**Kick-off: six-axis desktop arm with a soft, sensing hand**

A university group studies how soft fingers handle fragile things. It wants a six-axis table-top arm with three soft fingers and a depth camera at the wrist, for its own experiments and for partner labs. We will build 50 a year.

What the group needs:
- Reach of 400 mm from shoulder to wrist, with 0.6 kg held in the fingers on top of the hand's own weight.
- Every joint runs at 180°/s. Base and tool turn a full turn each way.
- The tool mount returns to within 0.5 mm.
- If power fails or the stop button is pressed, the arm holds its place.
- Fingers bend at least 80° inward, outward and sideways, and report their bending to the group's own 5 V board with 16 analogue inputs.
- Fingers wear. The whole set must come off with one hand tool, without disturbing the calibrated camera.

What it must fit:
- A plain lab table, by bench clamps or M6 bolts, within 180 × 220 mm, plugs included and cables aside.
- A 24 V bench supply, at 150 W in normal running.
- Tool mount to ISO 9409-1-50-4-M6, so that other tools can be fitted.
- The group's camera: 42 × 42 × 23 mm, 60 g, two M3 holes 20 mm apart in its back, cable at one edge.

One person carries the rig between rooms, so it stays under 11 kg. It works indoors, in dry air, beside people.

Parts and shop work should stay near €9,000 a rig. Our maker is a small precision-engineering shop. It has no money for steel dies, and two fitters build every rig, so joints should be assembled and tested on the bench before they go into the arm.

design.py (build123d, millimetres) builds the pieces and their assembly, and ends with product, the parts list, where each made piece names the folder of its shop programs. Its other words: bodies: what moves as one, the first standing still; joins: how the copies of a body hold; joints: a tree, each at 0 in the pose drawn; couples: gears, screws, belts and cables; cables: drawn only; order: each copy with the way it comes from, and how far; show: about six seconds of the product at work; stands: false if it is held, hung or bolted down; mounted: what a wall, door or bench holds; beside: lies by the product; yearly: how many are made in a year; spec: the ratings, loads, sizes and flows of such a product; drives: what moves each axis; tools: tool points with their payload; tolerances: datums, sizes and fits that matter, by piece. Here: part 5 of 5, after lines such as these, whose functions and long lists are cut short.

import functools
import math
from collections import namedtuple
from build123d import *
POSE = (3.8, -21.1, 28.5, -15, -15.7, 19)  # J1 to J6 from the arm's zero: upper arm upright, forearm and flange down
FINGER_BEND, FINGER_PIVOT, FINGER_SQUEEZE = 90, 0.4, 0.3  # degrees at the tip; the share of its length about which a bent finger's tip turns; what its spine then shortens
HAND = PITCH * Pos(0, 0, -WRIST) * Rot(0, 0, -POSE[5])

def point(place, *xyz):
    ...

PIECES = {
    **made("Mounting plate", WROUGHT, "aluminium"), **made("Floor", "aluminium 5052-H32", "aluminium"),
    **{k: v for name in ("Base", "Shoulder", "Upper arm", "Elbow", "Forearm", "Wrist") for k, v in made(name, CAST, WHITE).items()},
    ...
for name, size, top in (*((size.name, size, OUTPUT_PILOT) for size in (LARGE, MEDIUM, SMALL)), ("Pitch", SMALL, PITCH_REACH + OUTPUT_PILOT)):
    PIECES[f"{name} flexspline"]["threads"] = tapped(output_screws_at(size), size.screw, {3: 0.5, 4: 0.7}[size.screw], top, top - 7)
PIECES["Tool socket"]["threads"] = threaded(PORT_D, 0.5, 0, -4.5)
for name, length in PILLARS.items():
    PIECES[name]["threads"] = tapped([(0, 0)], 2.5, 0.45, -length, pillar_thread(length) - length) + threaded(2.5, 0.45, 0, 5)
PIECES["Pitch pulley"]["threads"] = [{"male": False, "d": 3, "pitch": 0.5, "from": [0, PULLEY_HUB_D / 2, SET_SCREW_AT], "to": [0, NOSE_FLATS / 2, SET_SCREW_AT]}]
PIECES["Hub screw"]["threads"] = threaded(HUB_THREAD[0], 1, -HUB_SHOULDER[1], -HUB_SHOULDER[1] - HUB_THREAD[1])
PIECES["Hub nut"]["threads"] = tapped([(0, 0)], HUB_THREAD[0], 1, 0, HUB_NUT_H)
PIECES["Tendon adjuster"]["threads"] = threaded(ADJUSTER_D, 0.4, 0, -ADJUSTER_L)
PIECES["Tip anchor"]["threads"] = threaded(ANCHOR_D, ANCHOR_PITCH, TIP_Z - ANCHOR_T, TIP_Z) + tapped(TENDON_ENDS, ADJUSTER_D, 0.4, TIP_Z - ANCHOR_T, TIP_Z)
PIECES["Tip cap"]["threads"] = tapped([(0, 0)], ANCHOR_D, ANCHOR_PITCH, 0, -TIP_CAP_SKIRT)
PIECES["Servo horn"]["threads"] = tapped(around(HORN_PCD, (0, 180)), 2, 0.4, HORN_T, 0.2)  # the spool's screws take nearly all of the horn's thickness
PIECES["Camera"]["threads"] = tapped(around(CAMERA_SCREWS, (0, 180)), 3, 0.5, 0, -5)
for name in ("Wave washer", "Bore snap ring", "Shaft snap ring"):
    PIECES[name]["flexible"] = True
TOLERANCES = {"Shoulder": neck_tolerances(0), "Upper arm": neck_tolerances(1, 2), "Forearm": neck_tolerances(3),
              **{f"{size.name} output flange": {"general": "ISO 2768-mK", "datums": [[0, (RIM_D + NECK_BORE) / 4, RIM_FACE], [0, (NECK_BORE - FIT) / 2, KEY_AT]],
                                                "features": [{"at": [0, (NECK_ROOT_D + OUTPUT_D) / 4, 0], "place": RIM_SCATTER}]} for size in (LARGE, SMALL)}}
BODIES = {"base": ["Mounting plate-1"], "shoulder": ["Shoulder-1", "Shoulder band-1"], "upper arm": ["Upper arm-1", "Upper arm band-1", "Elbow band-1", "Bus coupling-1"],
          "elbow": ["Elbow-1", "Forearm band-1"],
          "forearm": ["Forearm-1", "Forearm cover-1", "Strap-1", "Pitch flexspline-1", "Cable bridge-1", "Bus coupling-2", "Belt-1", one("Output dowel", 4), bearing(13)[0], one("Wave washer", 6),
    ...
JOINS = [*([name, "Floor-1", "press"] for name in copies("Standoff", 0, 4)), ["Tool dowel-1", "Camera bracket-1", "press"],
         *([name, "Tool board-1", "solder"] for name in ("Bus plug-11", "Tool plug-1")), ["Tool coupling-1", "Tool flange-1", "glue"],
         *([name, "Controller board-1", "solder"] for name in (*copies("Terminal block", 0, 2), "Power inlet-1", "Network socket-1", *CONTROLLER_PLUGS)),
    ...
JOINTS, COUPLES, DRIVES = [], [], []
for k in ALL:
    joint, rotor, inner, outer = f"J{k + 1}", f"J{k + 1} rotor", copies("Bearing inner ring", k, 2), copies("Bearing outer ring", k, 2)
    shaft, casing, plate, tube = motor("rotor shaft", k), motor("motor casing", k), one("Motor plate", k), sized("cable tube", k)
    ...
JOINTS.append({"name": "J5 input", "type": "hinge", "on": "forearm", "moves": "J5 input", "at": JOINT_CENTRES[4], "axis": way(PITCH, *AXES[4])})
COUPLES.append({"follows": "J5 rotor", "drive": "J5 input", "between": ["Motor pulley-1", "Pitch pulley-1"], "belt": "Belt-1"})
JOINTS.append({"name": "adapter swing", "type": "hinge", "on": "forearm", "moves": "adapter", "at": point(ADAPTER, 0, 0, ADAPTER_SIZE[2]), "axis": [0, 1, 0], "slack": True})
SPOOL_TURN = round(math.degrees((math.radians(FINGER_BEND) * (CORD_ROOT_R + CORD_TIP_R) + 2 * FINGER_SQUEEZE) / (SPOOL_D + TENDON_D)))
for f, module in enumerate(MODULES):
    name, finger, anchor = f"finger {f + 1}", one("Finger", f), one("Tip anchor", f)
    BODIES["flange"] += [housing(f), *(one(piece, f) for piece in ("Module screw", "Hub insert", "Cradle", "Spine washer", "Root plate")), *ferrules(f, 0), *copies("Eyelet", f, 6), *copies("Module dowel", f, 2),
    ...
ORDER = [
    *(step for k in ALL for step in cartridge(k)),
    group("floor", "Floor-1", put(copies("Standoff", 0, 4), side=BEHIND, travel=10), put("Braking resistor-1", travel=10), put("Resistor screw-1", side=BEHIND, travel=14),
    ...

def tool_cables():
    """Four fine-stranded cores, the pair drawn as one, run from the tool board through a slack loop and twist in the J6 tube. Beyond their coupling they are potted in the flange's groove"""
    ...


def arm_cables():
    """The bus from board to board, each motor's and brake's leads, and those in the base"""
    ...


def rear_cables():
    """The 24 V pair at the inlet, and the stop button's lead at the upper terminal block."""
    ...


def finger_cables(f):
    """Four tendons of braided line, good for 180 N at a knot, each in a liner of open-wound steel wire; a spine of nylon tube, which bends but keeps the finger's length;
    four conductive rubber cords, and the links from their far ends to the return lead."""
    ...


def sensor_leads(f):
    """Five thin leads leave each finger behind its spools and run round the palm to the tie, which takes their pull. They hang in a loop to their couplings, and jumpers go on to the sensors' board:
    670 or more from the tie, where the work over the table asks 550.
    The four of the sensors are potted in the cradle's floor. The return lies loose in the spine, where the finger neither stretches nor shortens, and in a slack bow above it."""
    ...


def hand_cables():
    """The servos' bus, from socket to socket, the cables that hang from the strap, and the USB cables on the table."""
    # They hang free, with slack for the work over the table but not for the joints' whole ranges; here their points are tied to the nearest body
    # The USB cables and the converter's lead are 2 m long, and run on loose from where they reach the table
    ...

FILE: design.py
# Rails: 24 V, 5.3 A (15 A peak) from the power inlet, through a slow 8 A fuse, a transistor against reversed poles, a soft-start transistor and the stop relay to the bus;
#   24 V, 1.4 A through a 2 A fuse and a transistor to the brakes' rail, and to the stop loops; 24 V, 2 A from the bus's end through the tool board's electronic fuse, which resets itself, to the tool socket;
#   5 V, 3 A from the controller board to the computer; 12 V and 3.3 V on each drive board; 3.3 V on the tool board; 24 V, 0.9 A from the same supply through a 2 A fuse to the converter, and 5 V, 4 A from there to the servos; 5 V over USB to camera, adapter and sensors.
# J1 to J6: motor (three phases, 12 A peak) and brake (24 V, 0.2 A) on the joint's own drive board, each by its lead; the encoder's head is soldered to that board.
# The boards follow one another on 24 V, 0 V, the brakes' rail and RS-485, through the cable tubes. The brakes' rail also feeds the gate drivers, and no motor can feed it.
#   The tool board ends that RS-485 pair, and talks to the tool over a second transceiver that bears 70 V.
# The stop button has two loops, which enter at the upper terminal block. Either one cuts both the bus and the brakes' rail. Each brake's coil then empties into a 25 V clamp, and it closes in about 15 ms;
#   a capacitor keeps the gate drivers up for 35 ms, in which each motor holds or slows its joint, and then the bridges go off, even while the arm runs down.
#   The controller reads both loops and all three switches, and starts again only when it is reset.
#   The servos' supply bypasses the button, so that they hold their angles at a stop. Button and supply lie beyond the ends of their leads
# Braking: from 28 V until the bus is down to 27.2, which no 24 V supply reaches, a chopper on the controller board switches the resistor on the floor across it: 5 A or 140 W, against 110 W that J2 returns at its peak.
#   A cut-out on the resistor opens at 85 C. The controller reads the chopper's drain, and opens the bus if that stays low for a second.
# Servos: one chain of three cores from the bus adapter. Each is set to a limit of 0.5 A, which is 0.26 N m or 70 N in a tendon, so that the chain's plugs carry 3 A at most.
# Sensors: one lead each, to a divider on the sensors' board and an analogue input.
CABLES = [*arm_cables(), *tool_cables(), *rear_cables(), *(c for f in range(3) for c in (*finger_cables(f), *sensor_leads(f))), *hand_cables()]


def goal(seconds, angles, curl):
    fingers = {f"finger {f + 1} curl spool": round(curl * SPOOL_TURN / FINGER_BEND) for f in range(3)}
    return {"move": {**{f"J{k + 1}": round(angle - POSE[k], 1) for k, angle in enumerate(angles)}, **fingers}, "seconds": seconds}


SHOW = [goal(1.3, (-30, 10, 60, 0, -50, 0), -30), goal(0.8, (-30, 26, 58, 0, -32, 0), -30), goal(0.6, (-30, 26, 58, 0, -32, 0), 18), goal(0.8, (-20, 5, 65, 0, -60, 60), 18),
        goal(1.5, (35, -15, 70, -50, 25, 120), 18), goal(1.3, POSE, 0)]

product = {
    "name": "Six-axis robot arm with a soft three-finger hand",
    "yearly": 50,  # a research rig, built in small lots
    "pieces": PIECES, "tolerances": TOLERANCES, "bodies": BODIES, "joins": JOINS, "joints": JOINTS, "couples": COUPLES, "drives": DRIVES, "order": ORDER, "cables": CABLES, "show": SHOW,
    "tools": [{"on": "Tool flange-1", "at": point(HAND, 0, 0, 0), "payload_kg": 0.6}],
    "stands": False, "mounted": ["Mounting plate-1"], "beside": ["Sensor computer-1"],
    "spec": {"grams": 9700, "volts": 24, "watts": 150}}
